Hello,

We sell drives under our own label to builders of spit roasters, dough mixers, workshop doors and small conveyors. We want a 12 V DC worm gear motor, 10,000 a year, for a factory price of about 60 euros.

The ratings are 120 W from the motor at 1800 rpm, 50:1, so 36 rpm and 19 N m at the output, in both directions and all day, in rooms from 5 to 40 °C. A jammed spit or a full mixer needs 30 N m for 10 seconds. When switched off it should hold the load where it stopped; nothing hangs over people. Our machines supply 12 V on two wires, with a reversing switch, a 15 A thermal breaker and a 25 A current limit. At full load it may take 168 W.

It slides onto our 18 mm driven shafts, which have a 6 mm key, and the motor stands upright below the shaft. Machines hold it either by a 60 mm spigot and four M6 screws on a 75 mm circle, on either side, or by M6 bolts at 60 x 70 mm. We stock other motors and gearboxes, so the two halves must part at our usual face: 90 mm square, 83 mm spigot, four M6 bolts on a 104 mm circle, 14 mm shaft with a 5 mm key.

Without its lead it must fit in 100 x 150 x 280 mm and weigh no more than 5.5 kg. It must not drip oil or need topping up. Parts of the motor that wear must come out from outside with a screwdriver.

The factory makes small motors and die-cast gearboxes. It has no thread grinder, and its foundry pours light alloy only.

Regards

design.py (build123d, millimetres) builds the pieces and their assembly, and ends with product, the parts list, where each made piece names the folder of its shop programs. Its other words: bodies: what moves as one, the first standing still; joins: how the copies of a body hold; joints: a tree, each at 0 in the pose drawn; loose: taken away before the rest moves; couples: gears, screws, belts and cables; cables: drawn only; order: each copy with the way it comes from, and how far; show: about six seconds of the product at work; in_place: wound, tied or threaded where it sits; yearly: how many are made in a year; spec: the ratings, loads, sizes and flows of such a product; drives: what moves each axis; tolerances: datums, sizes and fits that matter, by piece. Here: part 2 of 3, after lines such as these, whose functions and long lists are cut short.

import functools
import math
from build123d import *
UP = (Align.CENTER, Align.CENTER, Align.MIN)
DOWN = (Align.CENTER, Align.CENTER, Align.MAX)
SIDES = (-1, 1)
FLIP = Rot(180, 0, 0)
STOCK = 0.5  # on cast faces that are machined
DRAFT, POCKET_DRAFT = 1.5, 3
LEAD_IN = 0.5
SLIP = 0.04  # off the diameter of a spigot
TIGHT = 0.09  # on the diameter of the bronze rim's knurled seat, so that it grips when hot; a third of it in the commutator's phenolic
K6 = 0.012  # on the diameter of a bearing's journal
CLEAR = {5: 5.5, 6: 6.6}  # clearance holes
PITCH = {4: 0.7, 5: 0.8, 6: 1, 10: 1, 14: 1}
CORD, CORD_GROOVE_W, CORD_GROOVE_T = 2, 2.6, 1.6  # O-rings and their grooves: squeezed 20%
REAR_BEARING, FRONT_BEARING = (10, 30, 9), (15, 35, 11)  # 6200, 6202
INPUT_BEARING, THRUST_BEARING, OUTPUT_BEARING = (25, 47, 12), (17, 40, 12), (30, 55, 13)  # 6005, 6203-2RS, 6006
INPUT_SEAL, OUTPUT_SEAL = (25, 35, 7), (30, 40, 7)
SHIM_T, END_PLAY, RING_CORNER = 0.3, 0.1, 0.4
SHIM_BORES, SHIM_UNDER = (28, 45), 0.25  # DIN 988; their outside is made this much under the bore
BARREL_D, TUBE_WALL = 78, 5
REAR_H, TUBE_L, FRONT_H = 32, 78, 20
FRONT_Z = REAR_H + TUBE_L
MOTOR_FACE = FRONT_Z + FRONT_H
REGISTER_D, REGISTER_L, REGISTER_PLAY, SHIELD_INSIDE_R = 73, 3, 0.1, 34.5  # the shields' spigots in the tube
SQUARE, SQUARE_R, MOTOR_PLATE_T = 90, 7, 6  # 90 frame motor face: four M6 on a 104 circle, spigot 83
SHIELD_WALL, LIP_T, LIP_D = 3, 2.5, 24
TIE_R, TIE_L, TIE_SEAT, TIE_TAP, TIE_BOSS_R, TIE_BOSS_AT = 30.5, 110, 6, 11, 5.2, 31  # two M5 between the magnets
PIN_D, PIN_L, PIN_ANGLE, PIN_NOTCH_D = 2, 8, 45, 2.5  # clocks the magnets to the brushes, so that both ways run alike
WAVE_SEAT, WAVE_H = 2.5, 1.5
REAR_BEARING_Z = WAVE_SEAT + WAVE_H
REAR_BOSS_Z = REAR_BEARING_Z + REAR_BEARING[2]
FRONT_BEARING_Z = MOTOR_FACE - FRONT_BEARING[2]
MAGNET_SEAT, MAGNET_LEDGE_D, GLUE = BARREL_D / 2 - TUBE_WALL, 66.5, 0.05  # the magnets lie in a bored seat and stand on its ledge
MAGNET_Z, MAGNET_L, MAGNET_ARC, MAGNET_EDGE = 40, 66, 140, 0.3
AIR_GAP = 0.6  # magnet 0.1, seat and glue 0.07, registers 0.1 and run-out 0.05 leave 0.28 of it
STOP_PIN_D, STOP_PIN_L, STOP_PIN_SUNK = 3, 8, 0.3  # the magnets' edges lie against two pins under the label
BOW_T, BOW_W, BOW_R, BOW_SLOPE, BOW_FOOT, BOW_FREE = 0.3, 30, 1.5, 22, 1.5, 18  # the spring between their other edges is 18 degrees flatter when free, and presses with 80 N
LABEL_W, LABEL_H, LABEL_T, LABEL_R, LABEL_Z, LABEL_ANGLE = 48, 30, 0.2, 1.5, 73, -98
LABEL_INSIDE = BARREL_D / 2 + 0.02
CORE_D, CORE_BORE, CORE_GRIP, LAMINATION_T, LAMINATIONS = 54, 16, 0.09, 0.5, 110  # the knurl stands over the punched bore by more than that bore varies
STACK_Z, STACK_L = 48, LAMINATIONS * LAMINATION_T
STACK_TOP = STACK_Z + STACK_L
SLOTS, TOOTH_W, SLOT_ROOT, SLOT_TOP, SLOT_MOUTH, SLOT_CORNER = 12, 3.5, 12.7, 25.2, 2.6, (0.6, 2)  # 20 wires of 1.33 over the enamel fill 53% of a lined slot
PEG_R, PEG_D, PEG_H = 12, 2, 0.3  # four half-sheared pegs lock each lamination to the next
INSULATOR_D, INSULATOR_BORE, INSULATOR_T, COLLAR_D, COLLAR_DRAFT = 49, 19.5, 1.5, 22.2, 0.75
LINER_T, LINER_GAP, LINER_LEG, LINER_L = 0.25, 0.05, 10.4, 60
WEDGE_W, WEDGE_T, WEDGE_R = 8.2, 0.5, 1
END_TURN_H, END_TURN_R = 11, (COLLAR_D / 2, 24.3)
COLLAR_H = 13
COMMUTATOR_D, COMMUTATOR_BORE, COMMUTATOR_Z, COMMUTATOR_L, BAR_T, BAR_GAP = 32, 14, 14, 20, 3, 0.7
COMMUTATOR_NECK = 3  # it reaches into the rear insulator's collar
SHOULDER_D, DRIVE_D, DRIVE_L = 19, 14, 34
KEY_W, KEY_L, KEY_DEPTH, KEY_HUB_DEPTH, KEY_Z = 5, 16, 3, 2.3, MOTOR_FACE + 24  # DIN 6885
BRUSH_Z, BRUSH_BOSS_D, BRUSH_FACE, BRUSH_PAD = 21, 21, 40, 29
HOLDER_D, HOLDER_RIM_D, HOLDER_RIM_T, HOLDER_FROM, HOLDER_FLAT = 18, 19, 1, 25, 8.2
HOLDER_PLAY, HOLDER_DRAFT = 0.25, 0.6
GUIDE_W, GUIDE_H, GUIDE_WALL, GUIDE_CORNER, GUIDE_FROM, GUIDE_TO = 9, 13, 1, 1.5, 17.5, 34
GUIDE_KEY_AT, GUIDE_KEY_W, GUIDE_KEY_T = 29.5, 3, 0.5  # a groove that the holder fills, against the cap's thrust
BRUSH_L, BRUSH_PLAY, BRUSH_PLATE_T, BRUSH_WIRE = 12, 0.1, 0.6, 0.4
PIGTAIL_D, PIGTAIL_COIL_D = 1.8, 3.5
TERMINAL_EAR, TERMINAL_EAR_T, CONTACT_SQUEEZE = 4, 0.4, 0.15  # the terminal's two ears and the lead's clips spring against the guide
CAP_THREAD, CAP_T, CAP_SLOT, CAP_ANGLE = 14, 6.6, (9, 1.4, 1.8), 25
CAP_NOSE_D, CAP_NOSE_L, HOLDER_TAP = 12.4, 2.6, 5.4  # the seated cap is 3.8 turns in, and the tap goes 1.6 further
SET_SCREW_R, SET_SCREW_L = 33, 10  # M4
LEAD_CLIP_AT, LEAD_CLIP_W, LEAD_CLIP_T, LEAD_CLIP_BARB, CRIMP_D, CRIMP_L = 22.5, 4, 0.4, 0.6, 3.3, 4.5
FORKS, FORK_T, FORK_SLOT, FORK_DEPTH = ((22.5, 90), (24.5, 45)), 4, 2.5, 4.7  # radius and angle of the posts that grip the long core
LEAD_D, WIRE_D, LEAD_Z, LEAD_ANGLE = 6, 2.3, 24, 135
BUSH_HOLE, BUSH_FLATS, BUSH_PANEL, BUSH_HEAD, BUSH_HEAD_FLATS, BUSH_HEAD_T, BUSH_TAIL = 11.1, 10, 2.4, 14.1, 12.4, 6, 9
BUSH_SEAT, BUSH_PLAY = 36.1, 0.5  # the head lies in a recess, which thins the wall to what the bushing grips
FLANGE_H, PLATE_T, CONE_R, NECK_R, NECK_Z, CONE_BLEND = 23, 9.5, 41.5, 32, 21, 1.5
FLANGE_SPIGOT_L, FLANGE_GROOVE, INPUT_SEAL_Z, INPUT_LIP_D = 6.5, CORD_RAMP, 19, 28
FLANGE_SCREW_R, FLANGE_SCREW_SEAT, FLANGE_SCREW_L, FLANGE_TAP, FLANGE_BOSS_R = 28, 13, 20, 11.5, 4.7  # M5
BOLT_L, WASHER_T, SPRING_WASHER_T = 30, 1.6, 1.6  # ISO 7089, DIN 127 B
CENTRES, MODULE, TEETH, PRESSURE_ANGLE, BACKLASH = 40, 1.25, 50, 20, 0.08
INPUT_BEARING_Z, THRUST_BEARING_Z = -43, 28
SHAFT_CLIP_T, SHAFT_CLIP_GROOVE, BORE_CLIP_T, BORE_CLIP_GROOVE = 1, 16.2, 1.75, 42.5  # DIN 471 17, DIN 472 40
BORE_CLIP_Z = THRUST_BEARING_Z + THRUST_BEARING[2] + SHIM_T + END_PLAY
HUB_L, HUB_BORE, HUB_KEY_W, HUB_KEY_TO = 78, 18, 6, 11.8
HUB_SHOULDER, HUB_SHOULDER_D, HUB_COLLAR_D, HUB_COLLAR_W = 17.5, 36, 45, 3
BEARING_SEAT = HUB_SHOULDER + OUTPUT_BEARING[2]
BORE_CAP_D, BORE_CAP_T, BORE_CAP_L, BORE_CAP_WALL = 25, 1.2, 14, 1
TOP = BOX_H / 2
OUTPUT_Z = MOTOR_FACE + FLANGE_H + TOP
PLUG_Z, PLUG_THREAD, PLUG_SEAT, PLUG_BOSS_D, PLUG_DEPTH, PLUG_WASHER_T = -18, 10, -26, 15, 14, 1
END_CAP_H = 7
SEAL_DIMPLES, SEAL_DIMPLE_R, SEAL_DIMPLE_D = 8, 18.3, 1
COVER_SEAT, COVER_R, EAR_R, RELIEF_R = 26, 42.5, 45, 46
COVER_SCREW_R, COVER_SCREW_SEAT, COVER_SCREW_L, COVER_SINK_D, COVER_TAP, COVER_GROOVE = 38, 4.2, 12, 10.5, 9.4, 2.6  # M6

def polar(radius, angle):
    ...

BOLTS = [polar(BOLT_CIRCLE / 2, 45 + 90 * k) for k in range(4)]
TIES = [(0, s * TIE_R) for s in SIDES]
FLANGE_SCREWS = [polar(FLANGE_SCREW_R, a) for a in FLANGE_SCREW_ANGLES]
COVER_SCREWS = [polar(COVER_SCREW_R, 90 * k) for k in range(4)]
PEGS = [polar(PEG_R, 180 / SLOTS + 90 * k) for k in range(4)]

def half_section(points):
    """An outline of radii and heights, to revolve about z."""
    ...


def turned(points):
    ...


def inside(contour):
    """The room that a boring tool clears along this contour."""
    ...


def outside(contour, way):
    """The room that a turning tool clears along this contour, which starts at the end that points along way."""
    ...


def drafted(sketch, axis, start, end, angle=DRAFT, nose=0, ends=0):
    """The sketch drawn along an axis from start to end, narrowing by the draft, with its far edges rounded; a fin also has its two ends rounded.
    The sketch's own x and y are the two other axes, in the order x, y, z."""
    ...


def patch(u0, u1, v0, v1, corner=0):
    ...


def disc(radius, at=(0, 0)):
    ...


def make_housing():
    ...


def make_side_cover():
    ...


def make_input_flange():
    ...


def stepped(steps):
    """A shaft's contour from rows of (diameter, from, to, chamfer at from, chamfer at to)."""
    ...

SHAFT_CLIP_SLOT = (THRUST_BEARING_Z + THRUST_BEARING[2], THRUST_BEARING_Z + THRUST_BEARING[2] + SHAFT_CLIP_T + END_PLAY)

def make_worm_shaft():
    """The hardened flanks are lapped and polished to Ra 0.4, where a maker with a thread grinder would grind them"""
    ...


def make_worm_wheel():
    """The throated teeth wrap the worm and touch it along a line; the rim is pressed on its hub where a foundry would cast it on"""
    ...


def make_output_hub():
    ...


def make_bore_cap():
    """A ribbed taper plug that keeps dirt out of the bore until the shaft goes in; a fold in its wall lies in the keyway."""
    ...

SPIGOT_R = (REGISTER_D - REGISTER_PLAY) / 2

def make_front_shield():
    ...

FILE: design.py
def radial(radius, angle, z):
    """A plane on the barrel that looks outward; its y is up."""
    return Plane(origin=(*polar(radius, angle), z), x_dir=(*polar(1, angle + 90), 0), z_dir=(*polar(1, angle), 0))


def rear_shield_casting():
    barrel, seat, top = BARREL_D / 2, REAR_BEARING[1] / 2, REAR_H + REGISTER_L
    with BuildPart() as shield:
        add(inside([(barrel - 0.6, -STOCK), (barrel, REAR_H + STOCK), (SPIGOT_R + 0.5, REAR_H + STOCK), (SPIGOT_R + 0.4, top)]))
        add([drafted(disc(BRUSH_BOSS_D / 2 + 0.2, (0, BRUSH_Z)), "x", s * (SHIELD_INSIDE_R + 1), s * (BRUSH_FACE + STOCK), POCKET_DRAFT) for s in SIDES])
        # the cup's inside: bearing boss, ribs, pads for the brush holders and bosses for the tie screws
        add(inside([(SHIELD_INSIDE_R - 2.2, SHIELD_WALL), (SHIELD_INSIDE_R - 0.7, SHIELD_WALL + 1.5), (SHIELD_INSIDE_R, top)]), mode=Mode.SUBTRACT)
        add(drafted(disc(seat + 3.8), "z", 1, REAR_BOSS_Z, 2))
        for k in range(4):
            add(drafted(patch(seat + 1, SHIELD_INSIDE_R + 1, -1.5, 1.5), "z", 1, 9, POCKET_DRAFT).rotate(Axis.Z, 45 + 90 * k))
        with BuildPart(mode=Mode.PRIVATE) as pads:
            for s in SIDES:
                add(drafted(patch(s * BRUSH_PAD, s * barrel, -12.5, 12.5, 2), "z", 1, REAR_H))
                add(drafted(disc(7.5, (0, s * TIE_R)), "z", 1, TIE_SEAT + SHIELD_WALL, POCKET_DRAFT))
            Cylinder(SHIELD_INSIDE_R + 1, top, align=UP, mode=Mode.INTERSECT)
        add(pads.part)
        # two forked posts keep the long core away from the commutator
        crest = BRUSH_Z - WIRE_D / 2 + FORK_DEPTH
        for radius, angle in FORKS:
            add(drafted(patch(seat + 2.5, radius + 5, -FORK_T / 2, FORK_T / 2), "z", 1, crest, 2).rotate(Axis.Z, angle))
            add(drafted(patch(radius - FORK_SLOT / 2, radius + FORK_SLOT / 2, -FORK_T, FORK_T), "z", crest, crest - FORK_DEPTH, 2).rotate(Axis.Z, angle), mode=Mode.SUBTRACT)
        add(inside([(seat - 4, WAVE_SEAT - STOCK), (seat - 3, WAVE_SEAT + STOCK), (seat - 0.8, WAVE_SEAT + STOCK), (seat - 0.4, REAR_BOSS_Z)]), mode=Mode.SUBTRACT)
        for at in TIES:
            add(drafted(disc(5.2, at), "z", -STOCK, TIE_SEAT, POCKET_DRAFT), mode=Mode.SUBTRACT)
        add([drafted(disc(HOLDER_D / 2 - 0.4, (0, BRUSH_Z)), "x", s * (BRUSH_FACE + STOCK), s * (BRUSH_PAD + 2), 2) for s in SIDES], mode=Mode.SUBTRACT)
    return shield.part


REAR_FACE = [(0, 0), (BARREL_D / 2 - 1.6, 0), (BARREL_D / 2, 1.6)]
REAR_SPIGOT = [(SPIGOT_R - LEAD_IN, REAR_H + REGISTER_L), (SPIGOT_R, REAR_H + REGISTER_L - LEAD_IN), (SPIGOT_R, REAR_H), (BRUSH_FACE + 2, REAR_H)]
REAR_BORE = [(REAR_BEARING[1] / 2 + LEAD_IN, REAR_BOSS_Z), (REAR_BEARING[1] / 2, REAR_BOSS_Z - LEAD_IN), (REAR_BEARING[1] / 2, WAVE_SEAT), (REAR_BEARING[1] / 2 - 4, WAVE_SEAT)]
PIN_AT, PIN_Z = polar(REGISTER_D / 2, PIN_ANGLE), REAR_H + REGISTER_L - PIN_L
BUSH_CUTS = [(BUSH_HEAD + BUSH_PLAY, BUSH_HEAD_FLATS + BUSH_PLAY, BUSH_HEAD_T), (BUSH_HOLE, BUSH_FLATS, -BUSH_PANEL - 1)]  # recess and hole: diameter, flats, reach from the seat


def two_flats(diameter, flats):
    with BuildSketch() as outline:
        Circle(diameter / 2)
        Rectangle(2 * diameter, flats, mode=Mode.INTERSECT)
    return outline.sketch


def make_rear_shield():
    with BuildPart() as shield:
        add(rear_shield_casting())
        add([turned([*REAR_FACE, (BARREL_D / 2, -1), (0, -1)]), outside(REAR_SPIGOT, 1), inside(REAR_BORE)], mode=Mode.SUBTRACT)
        with Locations(*TIES):
            Hole(CLEAR[5] / 2)
        for angle in (0, 180):
            add(radial(0, angle, BRUSH_Z) * inside([(HOLDER_D / 2, BRUSH_PAD - 1), (HOLDER_D / 2, BRUSH_FACE - 0.3), (HOLDER_D / 2 + 0.3, BRUSH_FACE), (BRUSH_BOSS_D, BRUSH_FACE), (BRUSH_BOSS_D, BRUSH_FACE + 1)]), mode=Mode.SUBTRACT)
            with Locations(polar(SET_SCREW_R, angle)):
                Cylinder(2, BRUSH_Z, align=UP, mode=Mode.SUBTRACT)
        with Locations((*PIN_AT, PIN_Z)):
            Cylinder(PIN_D / 2, PIN_L, align=UP, mode=Mode.SUBTRACT)
        for diameter, flats, reach in BUSH_CUTS:
            with BuildSketch(radial(BUSH_SEAT, LEAD_ANGLE, LEAD_Z)):
                add(two_flats(diameter, flats))
            extrude(amount=reach, mode=Mode.SUBTRACT)
    return shield.part


TUBE_EDGE, TUBE_STEP, LEDGE_Z = 0.3, REGISTER_L + 0.5, MAGNET_Z - REAR_H
TUBE_END = [(REGISTER_D / 2 + TUBE_EDGE, 0), (REGISTER_D / 2, TUBE_EDGE), (REGISTER_D / 2, TUBE_STEP)]
TUBE_REAR = [*TUBE_END, (MAGNET_LEDGE_D / 2, TUBE_STEP), (MAGNET_LEDGE_D / 2, LEDGE_Z)]
TUBE_FRONT = [*[(r, TUBE_L - z) for r, z in (*TUBE_END, (MAGNET_SEAT + LEAD_IN, TUBE_STEP), (MAGNET_SEAT, TUBE_STEP + LEAD_IN))], (MAGNET_SEAT, LEDGE_Z)]
STOP_PINS = [radial(BARREL_D / 2, s * (90 - MAGNET_ARC / 2) - 90, LABEL_Z - REAR_H).location * Pos(-s * STOP_PIN_D / 2, 0, 0) for s in SIDES]  # at the tube's skin, looking outward


def make_field_tube():
    with BuildPart() as tube:
        revolve(half_section([*stepped([(BARREL_D, 0, TUBE_L, TUBE_EDGE, TUBE_EDGE)]), *TUBE_FRONT, *TUBE_REAR[::-1]]), axis=Axis.Z)
        with Locations(PIN_AT):
            Cylinder(PIN_NOTCH_D / 2, TUBE_STEP, align=UP, mode=Mode.SUBTRACT)
        with Locations(*STOP_PINS):
            Hole(STOP_PIN_D / 2, STOP_PIN_L)
    return tube.part


def make_magnet():
    with BuildPart() as magnet:
        with BuildSketch(Plane.XZ) as section:
            add(patch(CORE_D / 2 + AIR_GAP, MAGNET_SEAT - GLUE, 0, MAGNET_L))
            chamfer(section.vertices(), MAGNET_EDGE)
        revolve(axis=Axis.Z, revolution_arc=MAGNET_ARC)
    return magnet.part


BOW_CENTRE = MAGNET_SEAT - 0.02 - BOW_T - BOW_R  # of the bend that lies against the tube
BOW_FOOT_ANGLE = 180 - MAGNET_ARC / 2 - BOW_SLOPE
BOW_LEG = (BOW_CENTRE * math.cos(math.radians(MAGNET_ARC / 2)) - BOW_R - BOW_T) / math.sin(math.radians(BOW_FOOT_ANGLE))


def make_magnet_spring():
    """A bow that arches over a tie screw and pushes both magnets against their pins and the tube."""
    middle = BOW_R + BOW_T / 2
    ridge_run, knee_run = (middle * math.tan(math.radians(angle)) for angle in (BOW_SLOPE, BOW_FOOT_ANGLE / 2))
    ridge = Vector(0, BOW_CENTRE + math.hypot(middle, ridge_run))
    knee = ridge + polar(ridge_run + BOW_LEG + knee_run, -BOW_SLOPE)
    toe = knee + polar(knee_run + BOW_FOOT, -BOW_SLOPE - BOW_FOOT_ANGLE)
    with BuildPart() as bow:
        with BuildSketch():
            with BuildLine():
                FilletPolyline((-toe.X, toe.Y), (-knee.X, knee.Y), ridge, knee, toe, radius=middle)
            trace(line_width=BOW_T)
        extrude(amount=BOW_W / 2, both=True)
    return bow.part


def make_label():
    """Drawn blank; it is printed with the ratings and the hot-surface sign"""
    half = math.degrees(LABEL_W / 2 / (LABEL_INSIDE + LABEL_T / 2))
    with BuildPart() as label:
        with BuildSketch():
            Circle(LABEL_INSIDE + LABEL_T)
            Circle(LABEL_INSIDE, mode=Mode.SUBTRACT)
            Polygon((0, 0), polar(BARREL_D, -half), polar(BARREL_D, half), align=None, mode=Mode.INTERSECT)
        extrude(amount=LABEL_H / 2, both=True)
        fillet(label.edges().filter_by(lambda e: e.length < 2 * LABEL_T), LABEL_R)
    return label.part


COMMUTATOR_TOP = COMMUTATOR_Z + COMMUTATOR_L + COMMUTATOR_NECK
SHAFT_ENDS, JOURNAL_TOP = (REAR_BEARING_Z - 0.5, MOTOR_FACE + DRIVE_L), MOTOR_FACE + 1
SHAFT_CONTOUR = stepped([
    (REAR_BEARING[0] + K6 / 2, SHAFT_ENDS[0], REAR_BOSS_Z, 0.5, 0), (COMMUTATOR_BORE + TIGHT / 3, REAR_BOSS_Z, COMMUTATOR_TOP, 0.5, 0), (CORE_BORE - 0.3, COMMUTATOR_TOP, STACK_Z - 1, 0.2, 0),
    (CORE_BORE + CORE_GRIP, STACK_Z - 1, STACK_TOP, (CORE_GRIP + 0.3) / 2, 0), (SHOULDER_D, STACK_TOP, FRONT_BEARING_Z, 0, 0.3), (FRONT_BEARING[0] + K6, FRONT_BEARING_Z, JOURNAL_TOP, 0, (FRONT_BEARING[0] + K6 - DRIVE_D + SLIP / 2) / 2),
    (DRIVE_D - SLIP / 2, JOURNAL_TOP, SHAFT_ENDS[1], 0, 0.8)])


def make_armature_shaft():
    with BuildPart() as shaft:
        add(inside(SHAFT_CONTOUR))
        with BuildSketch(Plane.YZ.offset(DRIVE_D / 2 - KEY_DEPTH)):
            with Locations((0, KEY_Z)):
                SlotOverall(KEY_L, KEY_W, rotation=90)
        extrude(amount=KEY_W, mode=Mode.SUBTRACT)
    return shaft.part


def slot_half(radius, inset=0):
    """Half the width of a slot between two parallel-sided teeth."""
    half = math.pi / SLOTS
    return radius * math.tan(half) - (TOOTH_W / 2 + inset) / math.cos(half)


def slot_corners():
    """One slot along +x: its corners with their radii, from the mouth round the root and back."""
    upper = [(CORE_D / 2 + 1, SLOT_MOUTH / 2, 0), (SLOT_TOP, SLOT_MOUTH / 2, 0.3), (SLOT_TOP, slot_half(SLOT_TOP), SLOT_CORNER[0]), (SLOT_ROOT, slot_half(SLOT_ROOT), SLOT_CORNER[1])]
    return upper + [(x, -y, r) for x, y, r in upper[::-1]]


def slotted_disc(outer_d):
    with BuildSketch() as slot:
        Polygon(*[(x, y) for x, y, r in slot_corners()], align=None)
        for x, y, r in slot_corners():
            if r:
                fillet(slot.vertices().sort_by_distance((x, y, 0))[0], r)
    with BuildSketch() as plate:
        Circle(outer_d / 2)
        with PolarLocations(0, SLOTS):
            add(slot.sketch, mode=Mode.SUBTRACT)
    return plate.sketch


def make_lamination():
    with BuildPart() as lamination:
        extrude(slotted_disc(CORE_D), LAMINATION_T)
        Hole(CORE_BORE / 2)
        with Locations(*PEGS):
            Cylinder(PEG_D / 2, LAMINATION_T + PEG_H, align=UP)
            Cylinder(PEG_D / 2, PEG_H, align=UP, mode=Mode.SUBTRACT)
    return lamination.part


def make_end_insulator():
    """A star that covers the teeth, with a collar that keeps the end turns off the shaft"""
    with BuildPart() as insulator:
        extrude(Rot(0, 0, -SLOT_SPLAY) * slotted_disc(INSULATOR_D), INSULATOR_T)
        add(drafted(disc(COLLAR_D / 2), "z", INSULATOR_T, COLLAR_H, COLLAR_DRAFT))
        add(drafted(disc(INSULATOR_BORE / 2), "z", COLLAR_H, 0, COLLAR_DRAFT), mode=Mode.SUBTRACT)
        with PolarLocations(PEG_R, len(PEGS)):
            Cylinder(PEG_D / 2 + 0.15, PEG_H + 0.1, align=UP, mode=Mode.SUBTRACT)
    return insulator.part


SLOT_SPLAY = 180 / SLOTS
SLOT_BED = slot_half(SLOT_ROOT) / math.tan(math.radians(45 - SLOT_SPLAY / 2))  # the radius that touches a slot's root and both its walls


def slot_bed(inset):
    """The ends and the middle of a slot's round root, set in from its walls."""
    return [Vector(SLOT_ROOT + SLOT_BED, 0) + polar(SLOT_BED - inset, 180 + k * (90 - SLOT_SPLAY)) for k in (-1, 0, 1)]


def slot_room(inset, end):
    """The slot's section, set in from its walls and cut off at end."""
    bed = slot_bed(inset)
    with BuildSketch() as room:
        with BuildLine():
            ThreePointArc(*bed)
            Polyline(bed[-1], (end, -slot_half(end, inset)), (end, slot_half(end, inset)), bed[0])
        make_face()
    return room.sketch


def make_slot_liner():
    """Film folded to a channel that lines the slot up to the wedge."""
    bed = slot_bed(LINER_GAP + LINER_T / 2)
    with BuildPart() as liner:
        with BuildSketch():
            with BuildLine():
                PolarLine(bed[0], LINER_LEG, SLOT_SPLAY)
                ThreePointArc(*bed)
                PolarLine(bed[-1], LINER_LEG, -SLOT_SPLAY)
            trace(line_width=LINER_T)
        extrude(amount=LINER_L / 2, both=True)
    return liner.part


def make_slot_wedge():
    with BuildPart() as wedge:
        with BuildSketch():
            RectangleRounded(LINER_L, WEDGE_W, WEDGE_R)
        extrude(amount=WEDGE_T)
    return wedge.part


HOOK_R, HOOK_Z = COMMUTATOR_D / 2 + 1.2, COMMUTATOR_L - 1  # the hooks clear the guides by 3.5; the wave washer is solid after 1.1


def make_winding():
    """The coil sides in the slots, the end turns, and the leads to the commutator's hooks, about the stack's middle; the turns are one body"""
    hook = COMMUTATOR_Z + HOOK_Z - STACK_Z - STACK_L / 2
    with BuildPart() as winding:
        with BuildSketch():
            with PolarLocations(0, SLOTS):
                add(slot_room(LINER_GAP + LINER_T + 0.03, SLOT_TOP - WEDGE_T - 0.02))
        extrude(amount=LINER_L / 2 + END_TURN_H / 2, both=True)
        for s in SIDES:
            with BuildSketch(Plane.XZ) as turns:
                add(patch(*END_TURN_R, s * (LINER_L / 2 + 0.2), s * (LINER_L / 2 + END_TURN_H)))
                fillet(turns.vertices(), 4)
            revolve(axis=Axis.Z)
        with Locations((0, 0, hook)):
            with PolarLocations(HOOK_R, SLOTS):
                Cylinder(1.2, -hook - LINER_L / 2 - END_TURN_H / 2, align=UP)
    return winding.part


def make_commutator_core():
    with BuildPart() as core:
        bore, bed, lip = COMMUTATOR_BORE / 2, COMMUTATOR_D / 2 - BAR_T, COMMUTATOR_D / 2 - 1
        revolve(half_section([(bore, 0), (lip, 0), (lip, 0.8), (bed, 0.8), (bed, HOOK_Z), (lip, HOOK_Z), (lip, COMMUTATOR_L),
                              *stepped([(SHOULDER_D, COMMUTATOR_L, COMMUTATOR_L + COMMUTATOR_NECK, 0, LEAD_IN)]), (bore, COMMUTATOR_L + COMMUTATOR_NECK)]), axis=Axis.Z)
    return core.part


def make_commutator_bar():
    outer, half = COMMUTATOR_D / 2, 180 / SLOTS - math.degrees(BAR_GAP / COMMUTATOR_D)
    with BuildPart() as bar:
        with BuildSketch(Plane.XY.offset(0.8)):
            Circle(outer)
            Circle(outer - BAR_T, mode=Mode.SUBTRACT)
            Polygon((0, 0), polar(2 * outer, -half), polar(2 * outer, half), align=None, mode=Mode.INTERSECT)
        extrude(amount=HOOK_Z - 0.8)
        with Locations((HOOK_R - 0.4, 0, HOOK_Z)):
            Box(3.6, 3, 2, align=DOWN)
    return bar.part


def guide_section(inset=0):
    with BuildSketch() as section:
        RectangleRounded(GUIDE_W - 2 * inset, GUIDE_H - 2 * inset, GUIDE_CORNER - inset)
    return section.sketch


def guide_outside():
    with BuildPart() as guide:
        extrude(Plane.XY.offset(GUIDE_FROM) * guide_section(), GUIDE_TO - GUIDE_FROM)
        with Locations((GUIDE_W / 2, 0, GUIDE_KEY_AT)):
            Box(2 * GUIDE_KEY_T, GUIDE_H, GUIDE_KEY_W, mode=Mode.SUBTRACT)
    return guide.part


def make_brush_guide():
    with BuildPart() as guide:
        add(guide_outside())
        extrude(guide_section(GUIDE_WALL), GUIDE_TO, mode=Mode.SUBTRACT)
    return guide.part


HOLDER_TO = BRUSH_FACE + HOLDER_RIM_T


def brush_holder_moulding():
    with BuildPart() as holder:
        add(drafted(disc((HOLDER_D - HOLDER_PLAY) / 2), "z", BRUSH_FACE, HOLDER_FROM, HOLDER_DRAFT, 0.6))
        add(inside(stepped([(HOLDER_RIM_D, BRUSH_FACE, HOLDER_TO, 0, 0.3)])))
        with Locations(Location((0, -HOLDER_FLAT, SET_SCREW_R), (HOLDER_DRAFT, 0, 0))):
            with Locations((0, 0, 3)):
                Box(HOLDER_D, 2, HOLDER_D, align=(Align.CENTER, Align.MAX, Align.MAX), mode=Mode.SUBTRACT)  # for the set screw
        add(drafted(disc((CAP_THREAD - PITCH[CAP_THREAD]) / 2 + 0.05), "z", HOLDER_TO, GUIDE_TO, HOLDER_DRAFT), mode=Mode.SUBTRACT)
        add(guide_outside(), mode=Mode.SUBTRACT)
    return holder.part


def make_brush_holder():
    with BuildPart() as holder:
        add(brush_holder_moulding())
        with Locations((0, 0, HOLDER_TO)):
            Cylinder(CAP_THREAD / 2, HOLDER_TAP, align=DOWN, mode=Mode.SUBTRACT)
    return holder.part


def make_brush_cap():
    with BuildPart() as cap:
        add(inside(stepped([(CAP_THREAD, CAP_NOSE_L, CAP_T, 0.5, 0.5)])))
        add(drafted(disc(CAP_NOSE_D / 2), "z", CAP_NOSE_L, 0))
        add(drafted(patch(-CAP_SLOT[1] / 2, CAP_SLOT[1] / 2, -CAP_SLOT[0] / 2, CAP_SLOT[0] / 2, 0.5), "z", CAP_T, CAP_T - CAP_SLOT[2], POCKET_DRAFT), mode=Mode.SUBTRACT)
    return cap.part


# ======== Bought parts ========
BRUSH_W, BRUSH_H = GUIDE_W - 2 * GUIDE_WALL - BRUSH_PLAY, GUIDE_H - 2 * GUIDE_WALL - BRUSH_PLAY
BRUSH_BACK = COMMUTATOR_D / 2 + BRUSH_L


def make_brush_carbon():
    with BuildPart() as carbon:
        with Locations((0, 0, BRUSH_BACK)):
            Box(BRUSH_W, BRUSH_H, BRUSH_L + 1, align=DOWN)
        chamfer(carbon.edges().filter_by(Axis.Z), 0.4)
        Cylinder(COMMUTATOR_D / 2 + 0.01, 2 * BRUSH_H, rotation=(90, 0, 0), mode=Mode.SUBTRACT)
    return carbon.part


def make_brush_spring():
    rise = GUIDE_TO - BRUSH_BACK - BRUSH_WIRE - 0.02
    with BuildPart() as spring:
        with BuildLine():
            coil = Helix(rise / 7, rise, BRUSH_W / 2 - 0.3 - BRUSH_WIRE / 2, center=(0, 0, BRUSH_BACK + 0.01 + BRUSH_WIRE / 2))
        with BuildSketch(Plane(origin=coil @ 0, z_dir=coil % 0)):
            Circle(BRUSH_WIRE / 2)
        sweep(is_frenet=True)
    return spring.part


def make_brush_pigtail():
    """One slack turn inside the spring, which pays out as the carbon wears."""
    room = GUIDE_TO - BRUSH_BACK
    with BuildPart() as pigtail:
        with BuildLine():
            coil = Helix(room, 1.4 * room, PIGTAIL_COIL_D / 2, center=(0, 0, BRUSH_BACK - 0.2 * room))
        with BuildSketch(Plane(origin=coil @ 0, z_dir=coil % 0)):
            Circle(PIGTAIL_D / 2)
        sweep(is_frenet=True)
        split(bisect_by=Plane.XY.offset(BRUSH_BACK))
        split(bisect_by=Plane.XY.offset(GUIDE_TO), keep=Keep.BOTTOM)
    return pigtail.part


def make_brush_terminal():
    """The cap presses its plate on the guide's end, and its two ears spring against the guide's bore."""
    wall = GUIDE_H / 2 - GUIDE_WALL + CONTACT_SQUEEZE
    with BuildPart() as terminal:
        with Locations((0, 0, GUIDE_TO)):
            Cylinder(CAP_NOSE_D / 2, BRUSH_PLATE_T, align=UP)
        with BuildSketch(Plane.YZ):
            ear = [(wall - 2 * CONTACT_SQUEEZE, GUIDE_TO), (wall, GUIDE_TO - 0.7 * TERMINAL_EAR), (wall - 4 * CONTACT_SQUEEZE, GUIDE_TO - TERMINAL_EAR)]
            Polygon(*[(y - TERMINAL_EAR_T, z) for y, z in ear], *ear[::-1], align=None)
            mirror(about=Plane.YZ)
        extrude(amount=TERMINAL_EAR / 2, both=True)
    return terminal.part


def make_lead_clip():
    """A core's end is crimped in its barrel; it snaps over a brush guide, whose axis is x."""
    with BuildPart() as clip:
        with BuildSketch(Plane.YZ):
            add(guide_section(CONTACT_SQUEEZE - LEAD_CLIP_T))
            add(guide_section(CONTACT_SQUEEZE), mode=Mode.SUBTRACT)
            Rectangle(GUIDE_W - 2 * LEAD_CLIP_BARB, GUIDE_H, align=(Align.CENTER, Align.MAX), mode=Mode.SUBTRACT)
        extrude(amount=LEAD_CLIP_W / 2, both=True)
        with BuildSketch(Plane.XZ.offset(CONTACT_SQUEEZE - LEAD_CLIP_T - GUIDE_W / 2)):
            Circle(CRIMP_D / 2)
            Circle(WIRE_D / 2, mode=Mode.SUBTRACT)
        extrude(amount=-CRIMP_L)
    return clip.part


def make_ring(bore, outer, width):
    with BuildPart() as ring:
        Cylinder(outer / 2, width, align=UP)
        Hole(bore / 2)
    return ring.part


def balls(bore, outer, width, play=0):
    with BuildPart() as row:
        with Locations((0, 0, width / 2)):
            Torus((bore + outer) / 4, (outer - bore) / 8 + play)
    return row.part

def make_inner_ring(bore, outer, width):
    with BuildPart() as ring:
        add(make_ring(bore, bore + 0.32 * (outer - bore), width))
        chamfer(ring.edges().filter_by(GeomType.CIRCLE).group_by(SortBy.RADIUS)[0], RING_CORNER)
        add(balls(bore, outer, width, 0.02), mode=Mode.SUBTRACT)
    return ring.part


def make_outer_ring(bore, outer, width):
    """The outer ring, with the balls and shields as one with it"""
    shield, land, r, c = bore / 2 + 0.16 * (outer - bore) + 0.05, outer / 2 - 0.16 * (outer - bore), outer / 2, RING_CORNER
    with BuildPart() as ring:
        revolve(half_section([(shield, 0.3), (land, 0.3), (land, 0), (r - c, 0), (r, c), (r, width - c), (r - c, width), (land, width), (land, width - 0.3), (shield, width - 0.3)]), axis=Axis.Z)
        add(balls(bore, outer, width))
    return ring.part


def make_shaft_seal(bore, outer, width):
    """The air side lies on z = 0, the sprung lip faces the oil."""
    r, h = bore / 2, (outer - bore) / 2
    case = [(0.93, 0), (1, 0.1), (1, 0.9), (0.93, 1), (0.76, 1), (0.72, 0.95), (0.72, 0.28)]
    lip = [(0.42, 0.28), (0.35, 0.42), (0.42, 0.56), (0.55, 0.62), (0.55, 0.72), (0.42, 0.78), (0.5, 0.88), (0.42, 0.95), (0.32, 0.95), (0, 0.72), (0.2, 0.28), (0.02, 0.12), (0.02, 0.04), (0.3, 0.06), (0.36, 0)]
    return turned([(r + a * h, b * width) for a, b in case + lip])


def make_output_seal():
    with BuildPart() as seal:
        add(make_shaft_seal(*OUTPUT_SEAL))
        with PolarLocations(SEAL_DIMPLE_R, SEAL_DIMPLES):
            Cylinder(SEAL_DIMPLE_D / 2, 0.8, mode=Mode.SUBTRACT)
    return seal.part


def make_end_cap():
    r = THRUST_BEARING[1] / 2
    with BuildPart() as cap:
        revolve(half_section([(0, END_CAP_H - 1.6), (r - 1.6, END_CAP_H - 1.6), (r - 1.6, 0), (r - 0.4, 0), (r, 0.8), (r, END_CAP_H - 0.6), (r - 0.6, END_CAP_H), (0, END_CAP_H)]), axis=Axis.Z)
        with Locations((0, 0, END_CAP_H)):
            with PolarLocations(r - 3.5, 4, 5):
                Cylinder(0.9, 0.6, mode=Mode.SUBTRACT)
    return cap.part


def make_o_ring(bore):
    with BuildPart() as ring:
        Torus((bore + CORD) / 2, CORD / 2)
    return ring.part


def make_bore_circlip():
    outer, lug, back, hole, gap = BORE_CLIP_GROOVE / 2, 5.8, 3.9, 2.5, 7
    reach, across = outer - lug + hole, gap / 2 + hole
    turn = math.asin(across / reach)
    with BuildPart() as ring:
        with BuildSketch() as flat:
            Circle(outer + back)
            with Locations((0, -0.2 * back)):
                Circle(outer - 0.8 * back, mode=Mode.SUBTRACT)
            with Locations(Location((0, 0, 0), (0, 0, math.degrees(turn)))):
                with Locations((-gap / 4, -outer)):
                    Rectangle(2 * hole + gap / 2, 2 * lug)
            mirror(about=Plane.YZ)
            Circle(outer, mode=Mode.INTERSECT)
            Rectangle(gap, 2 * outer, align=(Align.CENTER, Align.MAX), mode=Mode.SUBTRACT)
            fillet(flat.vertices(), 0.2 * back)
            with Locations(*[(s * across, -reach * math.cos(turn)) for s in SIDES]):
                Circle(hole / 2, mode=Mode.SUBTRACT)
        extrude(amount=BORE_CLIP_T)
    return ring.part


def make_shaft_circlip():
    inner, lug, back, hole, wide, gap = SHAFT_CLIP_GROOVE / 2, 3.8, 2.3, 1.7, 3.4, 3.3
    across = (gap + wide) / 2
    with BuildPart() as ring:
        with BuildSketch() as flat:
            with Locations((0, 0.2 * back)):
                Circle(inner + 0.8 * back)
            with Locations(*[(s * across, -0.6 * inner) for s in SIDES]):
                Rectangle(wide, inner + lug, align=(Align.CENTER, Align.MAX))
            Circle(inner + lug, mode=Mode.INTERSECT)
            Circle(inner, mode=Mode.SUBTRACT)
            Rectangle(gap, inner + 2 * lug, align=(Align.CENTER, Align.MAX), mode=Mode.SUBTRACT)
            fillet(flat.vertices(), 0.15 * back)
            with Locations(*[(s * across, -math.sqrt((inner + lug - hole) ** 2 - across**2)) for s in SIDES]):
                Circle(hole / 2, mode=Mode.SUBTRACT)
        extrude(amount=SHAFT_CLIP_T)
    return ring.part


def make_wave_washer():
    sheet = 0.4
    wave = (WAVE_H - sheet) / 2
    edges = [Edge.make_spline([(*polar(d / 2, a), wave + wave * math.cos(math.radians(3 * a))) for a in range(0, 360, 10)], periodic=True) for d in (24.7, 29.6)]
    with BuildPart() as washer:
        extrude(Face.make_surface_from_curves(*edges), amount=sheet, dir=(0, 0, 1))
    return washer.part


def make_key():
    with BuildPart() as key:
        with BuildSketch():
            SlotOverall(KEY_L, KEY_W)
        extrude(amount=KEY_W)
        chamfer(key.edges().group_by(Axis.Z)[0] + key.edges().group_by(Axis.Z)[-1], 0.3)
    return key.part


def hex_socket(across, top, depth):
    with BuildPart() as socket:
        with BuildSketch(Plane.XY.offset(top)):
            RegularPolygon(across / 2, 6, major_radius=False)
        extrude(amount=-depth)
    return socket.part


def make_cap_screw(thread, length):
    head, key = {5: (8.5, 4), 6: (10, 5)}[thread]
    with BuildPart() as screw:
        add(inside(stepped([(thread, -length, 0, 0.6, 0), (head, 0, thread, 0, thread / 12)])))
        add(hex_socket(key, thread, 0.55 * thread), mode=Mode.SUBTRACT)
    return screw.part


def make_pin(diameter, length):
    return inside(stepped([(diameter, 0, length, diameter / 10, diameter / 10)]))


def make_set_screw():
    with BuildPart() as screw:
        add(inside(stepped([(4, -SET_SCREW_L, 0, 0.48, 0)])))
        add(hex_socket(2, 0, 3), mode=Mode.SUBTRACT)
    return screw.part


def hexagon(height):
    """An M6 head or nut, 10 across its flats."""
    with BuildPart() as body:
        add(hex_socket(10, height, height))
        add(inside([(5, 0), (5.8, 0.62), (5.8, height - 0.62), (5, height)]), mode=Mode.INTERSECT)
    return body.part


def make_bolt():
    with BuildPart() as bolt:
        add([hexagon(4), inside(stepped([(6, -BOLT_L, 0, 0.6, 0)]))])
    return bolt.part


def make_nut():
    with BuildPart() as nut:
        add(hexagon(5.2))
        Hole(3)
    return nut.part


def make_spring_washer():
    with BuildPart() as washer:
        add(make_ring(6.1, 11.8, SPRING_WASHER_T))
        with Locations(Location((5.5, 0, SPRING_WASHER_T / 2), (30, 0, 0))):
            Box(6, 0.4, 4 * SPRING_WASHER_T, mode=Mode.SUBTRACT)
    return washer.part


def make_oil_plug():
    with BuildPart() as plug:
        add(inside(stepped([(PLUG_THREAD, -8, -1.5, 0.7, 0), (PLUG_THREAD - 1.6, -1.5, 0, 0, 0), (14, 0, 3, 0, 0.5)])))
        add(hex_socket(5, 3, 5), mode=Mode.SUBTRACT)
    return plug.part


def make_bushing():
    with BuildPart() as bushing:
        r = BUSH_HOLE / 2
        add(inside([(r - 0.9, -BUSH_TAIL), (r + 0.5, -BUSH_PANEL - 0.1), (r - 0.1, -BUSH_PANEL - 0.1), (r - 0.1, 0)]))
        Box(BUSH_HEAD, BUSH_FLATS - 0.2, 2 * BUSH_TAIL, mode=Mode.INTERSECT)
        extrude(two_flats(BUSH_HEAD, BUSH_HEAD_FLATS), BUSH_HEAD_T)
        fillet(bushing.edges().group_by(Axis.Z)[-1], 1.5)
        Hole(LEAD_D / 2)
        Box(2 * BUSH_HEAD, 0.3, BUSH_TAIL, align=DOWN, mode=Mode.SUBTRACT)
    return bushing.part


def output_place(x, way=1):
    """On the output's axis with z along way, and x down."""
    return Plane(origin=(x, CENTRES, OUTPUT_Z), x_dir=(0, 0, -1), z_dir=(way, 0, 0)).location


if __name__ == "__main__":
    lift = lambda z: Pos(0, 0, z)
    reducer, flange, cover, stack = lift(OUTPUT_Z), lift(MOTOR_FACE), output_place(-COVER_SEAT, -1), lift(STACK_Z + STACK_L / 2)
    brushes = [radial(0, angle, BRUSH_Z).location for angle in (0, 180)]
    slots = [Rot(0, 0, 360 * k / SLOTS) for k in range(SLOTS)]
    over = [Pos(x, y, MOTOR_FACE + PLATE_T) for x, y in BOLTS]
    under = [Pos(x, y, MOTOR_FACE - MOTOR_PLATE_T) * FLIP for x, y in BOLTS]
    plug = Plane(origin=(0, PLUG_SEAT, OUTPUT_Z + PLUG_Z), z_dir=(0, -1, 0)).location
    lamination, insulator, liner, wedge, bar, magnet = make_lamination(), make_end_insulator(), make_slot_liner(), make_slot_wedge(), make_commutator_bar(), make_magnet()
    washer, spring_washer, bolt, nut = make_ring(6.4, 12, WASHER_T), make_spring_washer(), make_bolt(), make_nut()
    assembly = Compound(children=[
        make_rear_shield(),  # Rear shield-1
        Pos(*PIN_AT, PIN_Z) * make_pin(PIN_D, PIN_L),  # Timing pin-1
        lift(REAR_H) * make_field_tube(),  # Field tube-1
        lift(FRONT_Z) * make_front_shield(),  # Front shield-1
        *[lift(MAGNET_Z) * Rot(0, 0, angle - MAGNET_ARC / 2) * magnet for angle in (0, 180)],  # Magnet
        *[lift(REAR_H) * place * lift(-STOP_PIN_SUNK - STOP_PIN_L) * make_pin(STOP_PIN_D, STOP_PIN_L) for place in STOP_PINS],  # Magnet stop pin
        lift(MAGNET_Z + MAGNET_L / 2) * make_magnet_spring(),  # Magnet spring-1
        *[Pos(x, y, TIE_SEAT) * FLIP * make_cap_screw(5, TIE_L) for x, y in TIES],  # Tie screw
        lift(LABEL_Z) * Rot(0, 0, LABEL_ANGLE) * make_label(),  # Label-1
        *[place * make_brush_holder() for place in brushes],  # Brush holder
        *[place * make_brush_guide() for place in brushes],  # Brush guide
        *[place * make_brush_carbon() for place in brushes],  # Carbon brush
        *[place * make_brush_spring() for place in brushes],  # Brush spring
        *[place * make_brush_pigtail() for place in brushes],  # Brush pigtail
        *[place * make_brush_terminal() for place in brushes],  # Brush terminal
        *[Pos(s * LEAD_CLIP_AT, 0, BRUSH_Z) * make_lead_clip() for s in (1, -1)],  # Lead clip
        *[place * lift(GUIDE_TO + BRUSH_PLATE_T) * Rot(0, 0, CAP_ANGLE) * make_brush_cap() for place in brushes],  # Brush cap
        *[Pos(s * SET_SCREW_R, 0, BRUSH_Z - HOLDER_FLAT - SET_SCREW_L) * FLIP * make_set_screw() for s in (1, -1)],  # Holder set screw
        radial(BUSH_SEAT, LEAD_ANGLE, LEAD_Z).location * make_bushing(),  # Cable bushing-1
        lift(WAVE_SEAT) * make_wave_washer(),  # Wave washer-1
        lift(REAR_BEARING_Z) * make_outer_ring(*REAR_BEARING),  # Rear bearing outer ring-1
        lift(REAR_BEARING_Z) * make_inner_ring(*REAR_BEARING),  # Rear bearing inner ring-1
        lift(FRONT_BEARING_Z) * make_outer_ring(*FRONT_BEARING),  # Front bearing outer ring-1
        lift(FRONT_BEARING_Z) * make_inner_ring(*FRONT_BEARING),  # Front bearing inner ring-1
        make_armature_shaft(),  # Armature shaft-1
        *[lift(STACK_TOP - (k + 1) * LAMINATION_T) * lamination for k in range(LAMINATIONS)],  # Rotor lamination
        *[place * Rot(0, 0, SLOT_SPLAY) * insulator for place in (lift(STACK_TOP), lift(STACK_Z) * FLIP)],  # End insulator
        *[stack * slot * liner for slot in slots],  # Slot liner
        *[stack * slot * Pos(SLOT_TOP - WEDGE_T, 0, 0) * Rot(0, 90, 0) * wedge for slot in slots],  # Slot wedge
        stack * make_winding(),  # Armature winding-1
        lift(COMMUTATOR_Z) * make_commutator_core(),  # Commutator core-1
        *[lift(COMMUTATOR_Z) * slot * bar for slot in slots],  # Commutator bar
        Pos(DRIVE_D / 2 - KEY_DEPTH, 0, KEY_Z) * Rot(0, 90, 0) * make_key(),  # Drive key-1
        flange * make_input_flange(),  # Input flange-1
        flange * lift(INPUT_SEAL_Z) * make_shaft_seal(*INPUT_SEAL),  # Input seal-1
        flange * lift(FLANGE_H + FLANGE_GROOVE + CORD_GROOVE_W / 2) * make_o_ring(43.5),  # Flange O-ring-1
        *[flange * Pos(x, y, FLANGE_SCREW_SEAT) * FLIP * make_cap_screw(5, FLANGE_SCREW_L) for x, y in FLANGE_SCREWS],  # Flange screw
        *[place * washer for place in under],  # Head washer
        *[place * lift(WASHER_T) * spring_washer for place in under],  # Head spring washer
        *[place * lift(WASHER_T + SPRING_WASHER_T) * bolt for place in under],  # Flange bolt
        *[place * washer for place in over],  # Nut washer
        *[place * lift(WASHER_T) * spring_washer for place in over],  # Nut spring washer
        *[place * lift(WASHER_T + SPRING_WASHER_T) * nut for place in over],  # Flange nut
        reducer * make_housing(),  # Housing-1
        reducer * make_worm_shaft(),  # Worm shaft-1
        reducer * lift(INPUT_BEARING_Z) * make_outer_ring(*INPUT_BEARING),  # Input bearing outer ring-1
        reducer * lift(INPUT_BEARING_Z) * make_inner_ring(*INPUT_BEARING),  # Input bearing inner ring-1
        reducer * lift(THRUST_BEARING_Z) * make_outer_ring(*THRUST_BEARING),  # Thrust bearing outer ring-1
        reducer * lift(THRUST_BEARING_Z) * make_inner_ring(*THRUST_BEARING),  # Thrust bearing inner ring-1
        reducer * lift(SHAFT_CLIP_SLOT[0]) * make_shaft_circlip(),  # Shaft circlip-1
        reducer * lift(SHAFT_CLIP_SLOT[0]) * make_ring(SHIM_BORES[0], THRUST_BEARING[1] - SHIM_UNDER, SHIM_T),  # Worm shim-1
        reducer * lift(BORE_CLIP_Z) * make_bore_circlip(),  # Bore circlip-1
        reducer * lift(TOP - END_CAP_H - 0.2) * make_end_cap(),  # End cap-1
        plug * make_ring(PLUG_THREAD + 0.2, 14, PLUG_WASHER_T),  # Plug sealing washer-1
        plug * lift(PLUG_WASHER_T) * make_oil_plug(),  # Oil plug-1
        output_place(0) * make_output_hub(),  # Output hub-1
        output_place(0) * Rot(0, 0, 90) * make_worm_wheel(),  # Worm wheel-1
        *[output_place(s * HUB_SHOULDER, s) * make_outer_ring(*OUTPUT_BEARING) for s in SIDES],  # Output bearing outer ring
        *[output_place(s * HUB_SHOULDER, s) * make_inner_ring(*OUTPUT_BEARING) for s in SIDES],  # Output bearing inner ring
        output_place(-BEARING_SEAT, -1) * make_ring(SHIM_BORES[1], OUTPUT_BEARING[1] - SHIM_UNDER, SHIM_T),  # Wheel shim-1
        cover * make_side_cover(),  # Side cover-1
        cover * lift(-COVER_GROOVE - CORD_GROOVE_W / 2) * make_o_ring(63.5),  # Cover O-ring-1
        *[cover * Pos(x, y, COVER_SCREW_SEAT) * make_cap_screw(6, COVER_SCREW_L) for x, y in COVER_SCREWS],  # Cover screw
        *[output_place(s * (HUB_L / 2 - LEAD_IN), -s) * make_output_seal() for s in SIDES],  # Output seal
        *[output_place(s * HUB_L / 2, s) * make_bore_cap() for s in SIDES],  # Bore cap
    ])


def made(folder, material, finish, **more):
    return {"folder": folder, "material": material, "finish": finish, **more}


def bought(name, material=None, finish=None, grams=None, **more):
    return {key: value for key, value in {"bought": name, "material": material, "finish": finish, "grams": grams, **more}.items() if value is not None}


def copies(name, count):
    return [f"{name}-{k + 1}" for k in range(count)]


def thread(male, d, start, end):
    return {"male": male, "d": d, "pitch": PITCH[d], "from": list(start), "to": list(end)}


def put(names, way, travel, **more):
    return {"put": names if isinstance(names, list) else [names], "from": list(way), "travel": travel, **more}


def rings(name, number=1):
    return [f"{name} inner ring-{number}", f"{name} outer ring-{number}"]


ALLOY, SILVER, GREY = "aluminium A380", "#b9bcbc paint", "#484948 paint"
YELLOW_ZINC = "brass"  # zinc plate, passivated yellow
BRUSH = "copper-graphite motor brush 7 x 11 x 12, 15 A, 30 A for 10 s, with spring (20 free, 2.9 N fitted), pigtail 12.5 long and eared terminal"
COMMUTATOR = "moulded hook commutator 32 x 14 x 23, 12 bars, 20 A, 40 A for 10 s"
BEARING_6203 = "deep groove ball bearing 6203-2RS, 17 x 40 x 12, sealed with fkm lips and greased for life"
BEARING_6006 = "deep groove ball bearing 6006, 30 x 55 x 13"
X, Y, Z = (1, 0, 0), (0, 1, 0), (0, 0, 1)
NX, NY, NZ = (-1, 0, 0), (0, -1, 0), (0, 0, -1)
OUTWARD = {1: X, 2: NX}  # the two brushes
SIDEWARD = {1: NX, 2: X}  # the cover's side and the far side of the output


def on_lead(radius, z, aside=0):
    """A point in the upright plane through the bushing, or beside it."""
    (x, y), (u, v) = polar(radius, LEAD_ANGLE), polar(aside, LEAD_ANGLE + 90)
    return [x + u, y + v, z]


def heading(angle, rise=0):
    return [*polar(math.cos(math.radians(rise)), angle), math.sin(math.radians(rise))]


def in_fork(radius, angle):
    return ["frame", [*polar(radius, angle), BRUSH_Z], heading(angle - 90)]


def in_clip(side):
    """A core's way into the barrel of a lead clip."""
    return [["frame", [side * LEAD_CLIP_AT, GUIDE_W / 2 + LEAD_CLIP_T + y, BRUSH_Z], NY] for y in (CRIMP_L, 0)]


SHEATH_FROM = BUSH_SEAT - BUSH_TAIL
SHEATH = [["frame", on_lead(SHEATH_FROM, LEAD_Z), heading(LEAD_ANGLE)], ["frame", on_lead(48, LEAD_Z), heading(LEAD_ANGLE)], ["frame", [-75, 61, 20], heading(145, -6)],
          ["frame", [-107, 87, 15], heading(140)], ["frame", [-124, 101, 38], heading(140, 76)], ["frame", [-127, 102, 84], heading(150, 80)]]


def bare_core(aside):
    """One core, from the sheath's end to where it is stripped."""
    x, y, z = SHEATH[-1][1]
    return [["frame", [x + aside, y - aside, z], heading(150, 74)], ["frame", [-139, 114, 109 + 1.8 * aside], heading(120, 25)]]


def stripped(aside):
    body, end, way = bare_core(aside)[-1]
    return [[body, end, way], [body, [a + 6 * b for a, b in zip(end, way)], way]]


def bore(at, d, size="H7", position=0.03, ra=0.8):
    return {"at": at, "d": d, "size": size, "position": position, "ra": ra}


def skin(d, z, size, position=0.03, ra=0.8):
    """An outside diameter about the piece's z."""
    return {"at": [*polar(d / 2, 160), z], "size": size, "position": position, "ra": ra}


def shoulder(radius, z, place=0.05):
    return {"at": [*polar(radius, 160), z], "place": place}


def drawing(datums, *features):
    return {"general": "ISO 2768-mK", "datums": [datum["at"] if isinstance(datum, dict) else datum for datum in datums], "features": list(features)}


def journals(*features):
    """A shaft's drawing; its first two features are its datums."""
    return drawing(features[:2], *features)


product = {
    "name": "12 V 120 W DC worm gear motor, 50:1",
    "yearly": 10000,
    "pieces": {
        "Housing": made("housing", ALLOY, SILVER),
        "Side cover": made("side_cover", ALLOY, SILVER),
        "Input flange": made("input_flange", ALLOY, SILVER),
        "Worm shaft": made("worm_shaft", "case-hardening steel 16MnCr5", "bright steel"),
        "Worm wheel": made("worm_wheel", "phosphor bronze", "bronze"),
        "Output hub": made("output_hub", "steel C45", "bright steel"),
        "Bore cap": made("bore_cap", "LDPE", "#e0a010 plastic", flexible=True),  # its 1 mm wall gives under the ribs
        "Front shield": made("front_shield", ALLOY, GREY),
        "Rear shield": made("rear_shield", ALLOY, GREY),
        "Field tube": made("field_tube", "mild steel S235", GREY),
        "Magnet spring": made("magnet_spring", "spring steel", "bright steel", flexible=True),
        "Armature shaft": made("armature_shaft", "steel C45", "bright steel"),
        "Rotor lamination": made("rotor_lamination", "electrical steel M400-50A", "steel"),
        "End insulator": made("end_insulator", "PBT-GF30", "white plastic"),
        "Slot liner": made("slot_liner", "PET", "white plastic"),
        "Slot wedge": made("slot_wedge", "PET", "white plastic"),
        "Brush guide": made("brush_guide", "brass C260", "brass"),
        "Brush holder": made("brush_holder", "bakelite", "black plastic", threads=[thread(False, CAP_THREAD, (0, 0, HOLDER_TO), (0, 0, HOLDER_TO - HOLDER_TAP))]),
        "Brush cap": made("brush_cap", "bakelite", "black plastic", threads=[thread(True, CAP_THREAD, (0, 0, CAP_T), (0, 0, CAP_NOSE_L))]),
        "Label": made("label", "PET", "white plastic"),
        "Magnet": bought("ferrite arc magnet Y30H-2, ground R33.95 x R27.6 x 66, 140 degrees", "ferrite", "dark grey", 154),
        "Armature winding": bought("enamelled copper winding wire 1.25, class F, 12 coils of 10 turns, varnished", "copper", "copper", 303),
        "Commutator core": bought(COMMUTATOR, "bakelite", "#3a2a20 plastic", 15),
        "Commutator bar": bought(COMMUTATOR, "copper", "copper", 3.5),
        "Carbon brush": bought(BRUSH, "copper graphite", "black", 3.8),
        "Brush spring": bought(BRUSH, "spring steel", "steel", 0.11, flexible=True),
        "Brush pigtail": bought(BRUSH, "copper rope", "copper", 0.28),
        "Brush terminal": bought(BRUSH, "brass", "brass", 0.7, flexible=True),
        "Lead clip": bought("spring clip terminal for a 9 x 13 brush tube, 25 A, crimp barrel for 1.5 mm2", "phosphor bronze", "bronze", 0.7, flexible=True),
        "Cable bushing": bought("strain relief bushing, hole 11.1 x 10, round cord 6", "pa6", "black plastic", 1.2),
        # The motor's two bearings are shielded and greased, and the thrust bearing, which stands above the oil, is sealed; the other three run open in the oil but are drawn like them
        **{f"{name} bearing {ring} ring": bought(f"BEARING {size}") for name, size in (("Rear", 6200), ("Front", 6202), ("Input", 6005)) for ring in ("inner", "outer")},
        "Thrust bearing inner ring": bought(BEARING_6203, "bearing steel 100Cr6", "bright steel", 19),
        "Thrust bearing outer ring": bought(BEARING_6203, "bearing steel 100Cr6", "bright steel", 46),
        "Output bearing inner ring": bought(BEARING_6006, "bearing steel 100Cr6", "bright steel", 38),
        "Output bearing outer ring": bought(BEARING_6006, "bearing steel 100Cr6", "bright steel", 78),
        "Wave washer": bought("wave spring washer for bearing 6200, 29.6 x 24.7 x 0.4, 2.6 high free, 45 N at 1.5", "spring steel", "bright steel", 0.66, flexible=True),
        "Drive key": bought("parallel key DIN6885 A 5 x 5 x 16, steel C45", "steel C45", "bright steel", 2.9),
        "Shaft circlip": bought("shaft circlip DIN 471 17 x 1, groove 16.2 x 1.1", "spring steel", "blackened spring steel", 0.83),
        "Bore circlip": bought("bore circlip DIN 472 40 x 1.75, groove 42.5 x 1.85", "spring steel", "blackened spring steel", 5),
        "Worm shim": bought("shim ring 28 x 40 x 0.3, steel, DIN 988, picked for 0.1 end play", "steel", "bright steel", 1.5),
        "Wheel shim": bought("shim ring 45 x 55 x 0.3, steel, DIN 988, picked for 0.1 end play", "steel", "bright steel", 1.8),
        "Input seal": bought("rotary shaft seal 25 x 35 x 7, type AS, fkm", "rubber FKM", "black rubber", 7),
        "Output seal": bought("rotary shaft seal 30 x 40 x 7, type AS, fkm", "rubber FKM", "black rubber", 8),
        "End cap": bought("sealing end cap 40 x 7, fkm on steel", "rubber FKM", "#505155 rubber", 12),
        "Flange O-ring": bought("ORING 43.5x2", "rubber FKM", "black rubber", 0.8),
        "Cover O-ring": bought("ORING 63.5x2", "rubber FKM", "black rubber", 1.2),
        "Oil plug": bought("screw plug DIN908 M10x1, steel, hexagon socket 5", "mild steel S235", "zinc steel", 7.3, threads=[thread(True, PLUG_THREAD, (0, 0, -1.5), (0, 0, -8))]),
        "Plug sealing washer": bought("flat sealing ring DIN 7603 10 x 14 x 1, vulcanised fibre, for M10", "vulcanised fibre", "black plastic", 0.1),
        "Cover screw": bought(f"ISO4762 M6x{COVER_SCREW_L} with thread lock", finish=YELLOW_ZINC),
        "Flange screw": bought(f"ISO4762 M5x{FLANGE_SCREW_L} with thread lock"),
        "Tie screw": bought(f"ISO4762 M5x{TIE_L} with thread lock"),
        "Holder set screw": bought(f"ISO4026 M4x{SET_SCREW_L} with thread lock"),
        "Timing pin": bought(f"ISO2338 {PIN_D}x{PIN_L}"),
        "Magnet stop pin": bought(f"ISO2338 {STOP_PIN_D}x{STOP_PIN_L}"),
        "Flange bolt": bought(f"ISO4017 M6x{BOLT_L} with thread lock", finish=YELLOW_ZINC),
        "Flange nut": bought("ISO4032 M6", finish=YELLOW_ZINC),
        "Head washer": bought("ISO7089 M6", finish=YELLOW_ZINC),
        "Nut washer": bought("ISO7089 M6", finish="blackened steel"),
        "Head spring washer": bought("spring lock washer M6, DIN 127 B, 6.1 x 11.8 x 1.6, yellow zinc", "spring steel", YELLOW_ZINC, 0.86),
        "Nut spring washer": bought("spring lock washer M6, DIN 127 B, 6.1 x 11.8 x 1.6, black", "spring steel", "blackened steel", 0.86),
    },
    "bodies": {
        "frame": ["Rear shield-1"],
        # The worm is only slid onto the motor's key; each has its own two bearings, and they turn as one body
        "armature": ["Armature shaft-1", *copies("Rotor lamination", LAMINATIONS), *copies("End insulator", 2), *copies("Slot liner", SLOTS), *copies("Slot wedge", SLOTS), "Armature winding-1",
                     "Commutator core-1", *copies("Commutator bar", SLOTS), "Drive key-1", "Worm shaft-1", "Shaft circlip-1", *[f"{name} bearing inner ring-1" for name in ("Rear", "Front", "Input", "Thrust")]],
        "output": ["Output hub-1", "Worm wheel-1", *copies("Output bearing inner ring", 2)],
        **{f"cap {k}": [f"Bore cap-{k}"] for k in SIDEWARD},
    },
    "joins": [
        *[[name, "Armature shaft-1", "press"] for name in (*copies("Rotor lamination", LAMINATIONS), "Commutator core-1", "Rear bearing inner ring-1", "Front bearing inner ring-1", "Drive key-1")],
        ["End insulator-1", "Rotor lamination-1", "glue"], ["End insulator-2", f"Rotor lamination-{LAMINATIONS}", "glue"],
        *[[name, "Armature winding-1", "glue"] for name in (*copies("Slot liner", SLOTS), *copies("Slot wedge", SLOTS))],
        *[[name, "End insulator-1", "glue"] for name in copies("Slot liner", SLOTS)],
        *[[name, "Armature winding-1", "solder"] for name in copies("Commutator bar", SLOTS)],  # the hooks are folded over the wire and fused
        *[[name, "Field tube-1", "glue"] for name in (*copies("Magnet", 2), "Label-1")],
        *[[f"Brush holder-{k}", f"Brush guide-{k}", "overmould"] for k in OUTWARD],
        *[[name, "Field tube-1", "press"] for name in copies("Magnet stop pin", 2)],
        *[["Magnet spring-1", name, "glue"] for name in copies("Magnet", 2)],  # it goes in while the magnets' glue is wet, and its feet bed in that
        *[[f"Lead clip-{k}", f"Brush guide-{k}", "snap"] for k in OUTWARD],
        ["Cable bushing-1", "Rear shield-1", "snap"],
        ["Input bearing inner ring-1", "Worm shaft-1", "press"], ["Thrust bearing inner ring-1", "Worm shaft-1", "press"],
        ["Shaft circlip-1", "Worm shaft-1", "snap"], ["Bore circlip-1", "Housing-1", "snap"],
        *[[name, "Output hub-1", "press"] for name in ("Worm wheel-1", *copies("Output bearing inner ring", 2))],
        ["End cap-1", "Housing-1", "press"], ["Output seal-1", "Side cover-1", "press"], ["Output seal-2", "Housing-1", "press"], ["Input seal-1", "Input flange-1", "press"],
    ],
    "joints": [
        {"name": "output", "type": "hinge", "on": "frame", "moves": "output", "at": [0, CENTRES, OUTPUT_Z], "axis": X},
        {"name": "armature", "type": "hinge", "on": "frame", "moves": "armature", "at": [0, 0, STACK_Z], "axis": Z},
        # the caps are pulled out by hand before the driven shaft goes in
        *[{"name": f"cap {k}", "type": "slide", "on": "output", "moves": f"cap {k}", "at": [way[0] * HUB_L / 2, CENTRES, OUTPUT_Z], "axis": way, "range": [0, BORE_CAP_L + 4], "loose": True} for k, way in SIDEWARD.items()],
    ],
    "couples": [{"follows": "armature", "drive": "output", "ratio": TEETH, "between": ["Worm shaft-1", "Worm wheel-1"]}],
    # 0.65 N m x 50 at 58% (friction 0.048) gives 18.9 N m at 36 rpm, less the drag of seals and bearings, so this worm misses the rated 19; the peak is that of 25 A while it turns.
    # At full load the motor loses 46 W and the reducer 51; in a room of 20 deg C the cases reach about 83 and the winding 120, of its class's 155.
    "drives": [{"joint": "output", "by": ["Field tube-1", "Armature winding-1"], "rated": 19, "peak": 34, "speed": 216, "brake": False}],
    # One rail: 12 V DC, 14 A rated and 25 A for 10 s, from the user's supply, 15 A thermal breaker, stop and reversing drive with a 25 A limit, which are not sold with it.
    # Motor: brown core of 1.5 mm2, lead clip, guide, terminal, pigtail and brush 1, commutator, winding, and back through brush 2 to the blue core. No brake, encoder, sensor or board.
    # It is one two-core lead; its sheath, its cores at both ends and their stripped tips are listed apart
    "cables": [
        {"d": LEAD_D, "finish": "black rubber", "through": SHEATH},
        {"d": WIRE_D, "finish": "#7a4630 plastic", "through": [["frame", on_lead(SHEATH_FROM, LEAD_Z, -1.2), heading(LEAD_ANGLE + 180)], *[in_fork(*fork) for fork in FORKS], *in_clip(1)]},
        {"d": WIRE_D, "finish": "#2458a8 plastic", "through": [["frame", on_lead(SHEATH_FROM, LEAD_Z, 1.2), heading(LEAD_ANGLE + 180)], *in_clip(-1)]},
        {"d": WIRE_D, "finish": "#7a4630 plastic", "through": bare_core(0.8)},
        {"d": WIRE_D, "finish": "#2458a8 plastic", "through": bare_core(-0.8)},
        *[{"d": 1.6, "finish": "copper", "through": stripped(0.8 * s)} for s in SIDES],
    ],
    "order": [
        *[{"group": f"holder {k}", "steps": [{"put": [f"Brush guide-{k}"]}, put(f"Brush holder-{k}", OUTWARD[k], 20)]} for k in OUTWARD],
        # the laminations leave their die as one locked pack
        {"group": "pack", "steps": [{"put": ["Rotor lamination-1"]}, *[put(name, NZ, 1) for name in copies("Rotor lamination", LAMINATIONS)[1:]]]},
        {"group": "armature", "steps": [
            {"put": ["Armature shaft-1"]}, put("@pack", NZ, STACK_TOP),
            put("End insulator-1", Z, 70), put("End insulator-2", NZ, 50), put(copies("Slot liner", SLOTS), Z, 65),
            put(["Commutator core-1", *copies("Commutator bar", SLOTS)], NZ, 40),
            {"put": ["Armature winding-1"], "in_place": "wound"}, put(copies("Slot wedge", SLOTS), Z, 75),
            # varnishing, skimming the commutator and balancing come here and have no step
            put(rings("Rear bearing"), NZ, 15), put(rings("Front bearing"), Z, 50)]},
        {"group": "field", "steps": [{"put": ["Field tube-1"]}, *[put(f"Magnet stop pin-{k + 1}", heading(s * (90 - MAGNET_ARC / 2) - 90), 12) for k, s in enumerate(SIDES)],
                                     put(copies("Magnet", 2), Z, 75), put("Magnet spring-1", Z, 60)]},
        {"group": "wheel", "steps": [{"put": ["Output hub-1"]}, put("Worm wheel-1", NX, 50), *[put(rings("Output bearing", k), SIDEWARD[k], 25) for k in SIDEWARD]]},
        {"group": "cover", "steps": [{"put": ["Side cover-1"]}, put("Cover O-ring-1", X, 10), put("Wheel shim-1", X, 15)]},
        {"group": "flange", "steps": [{"put": ["Input flange-1"]}, put("Input seal-1", Z, 15), put("Flange O-ring-1", Z, 10)]},
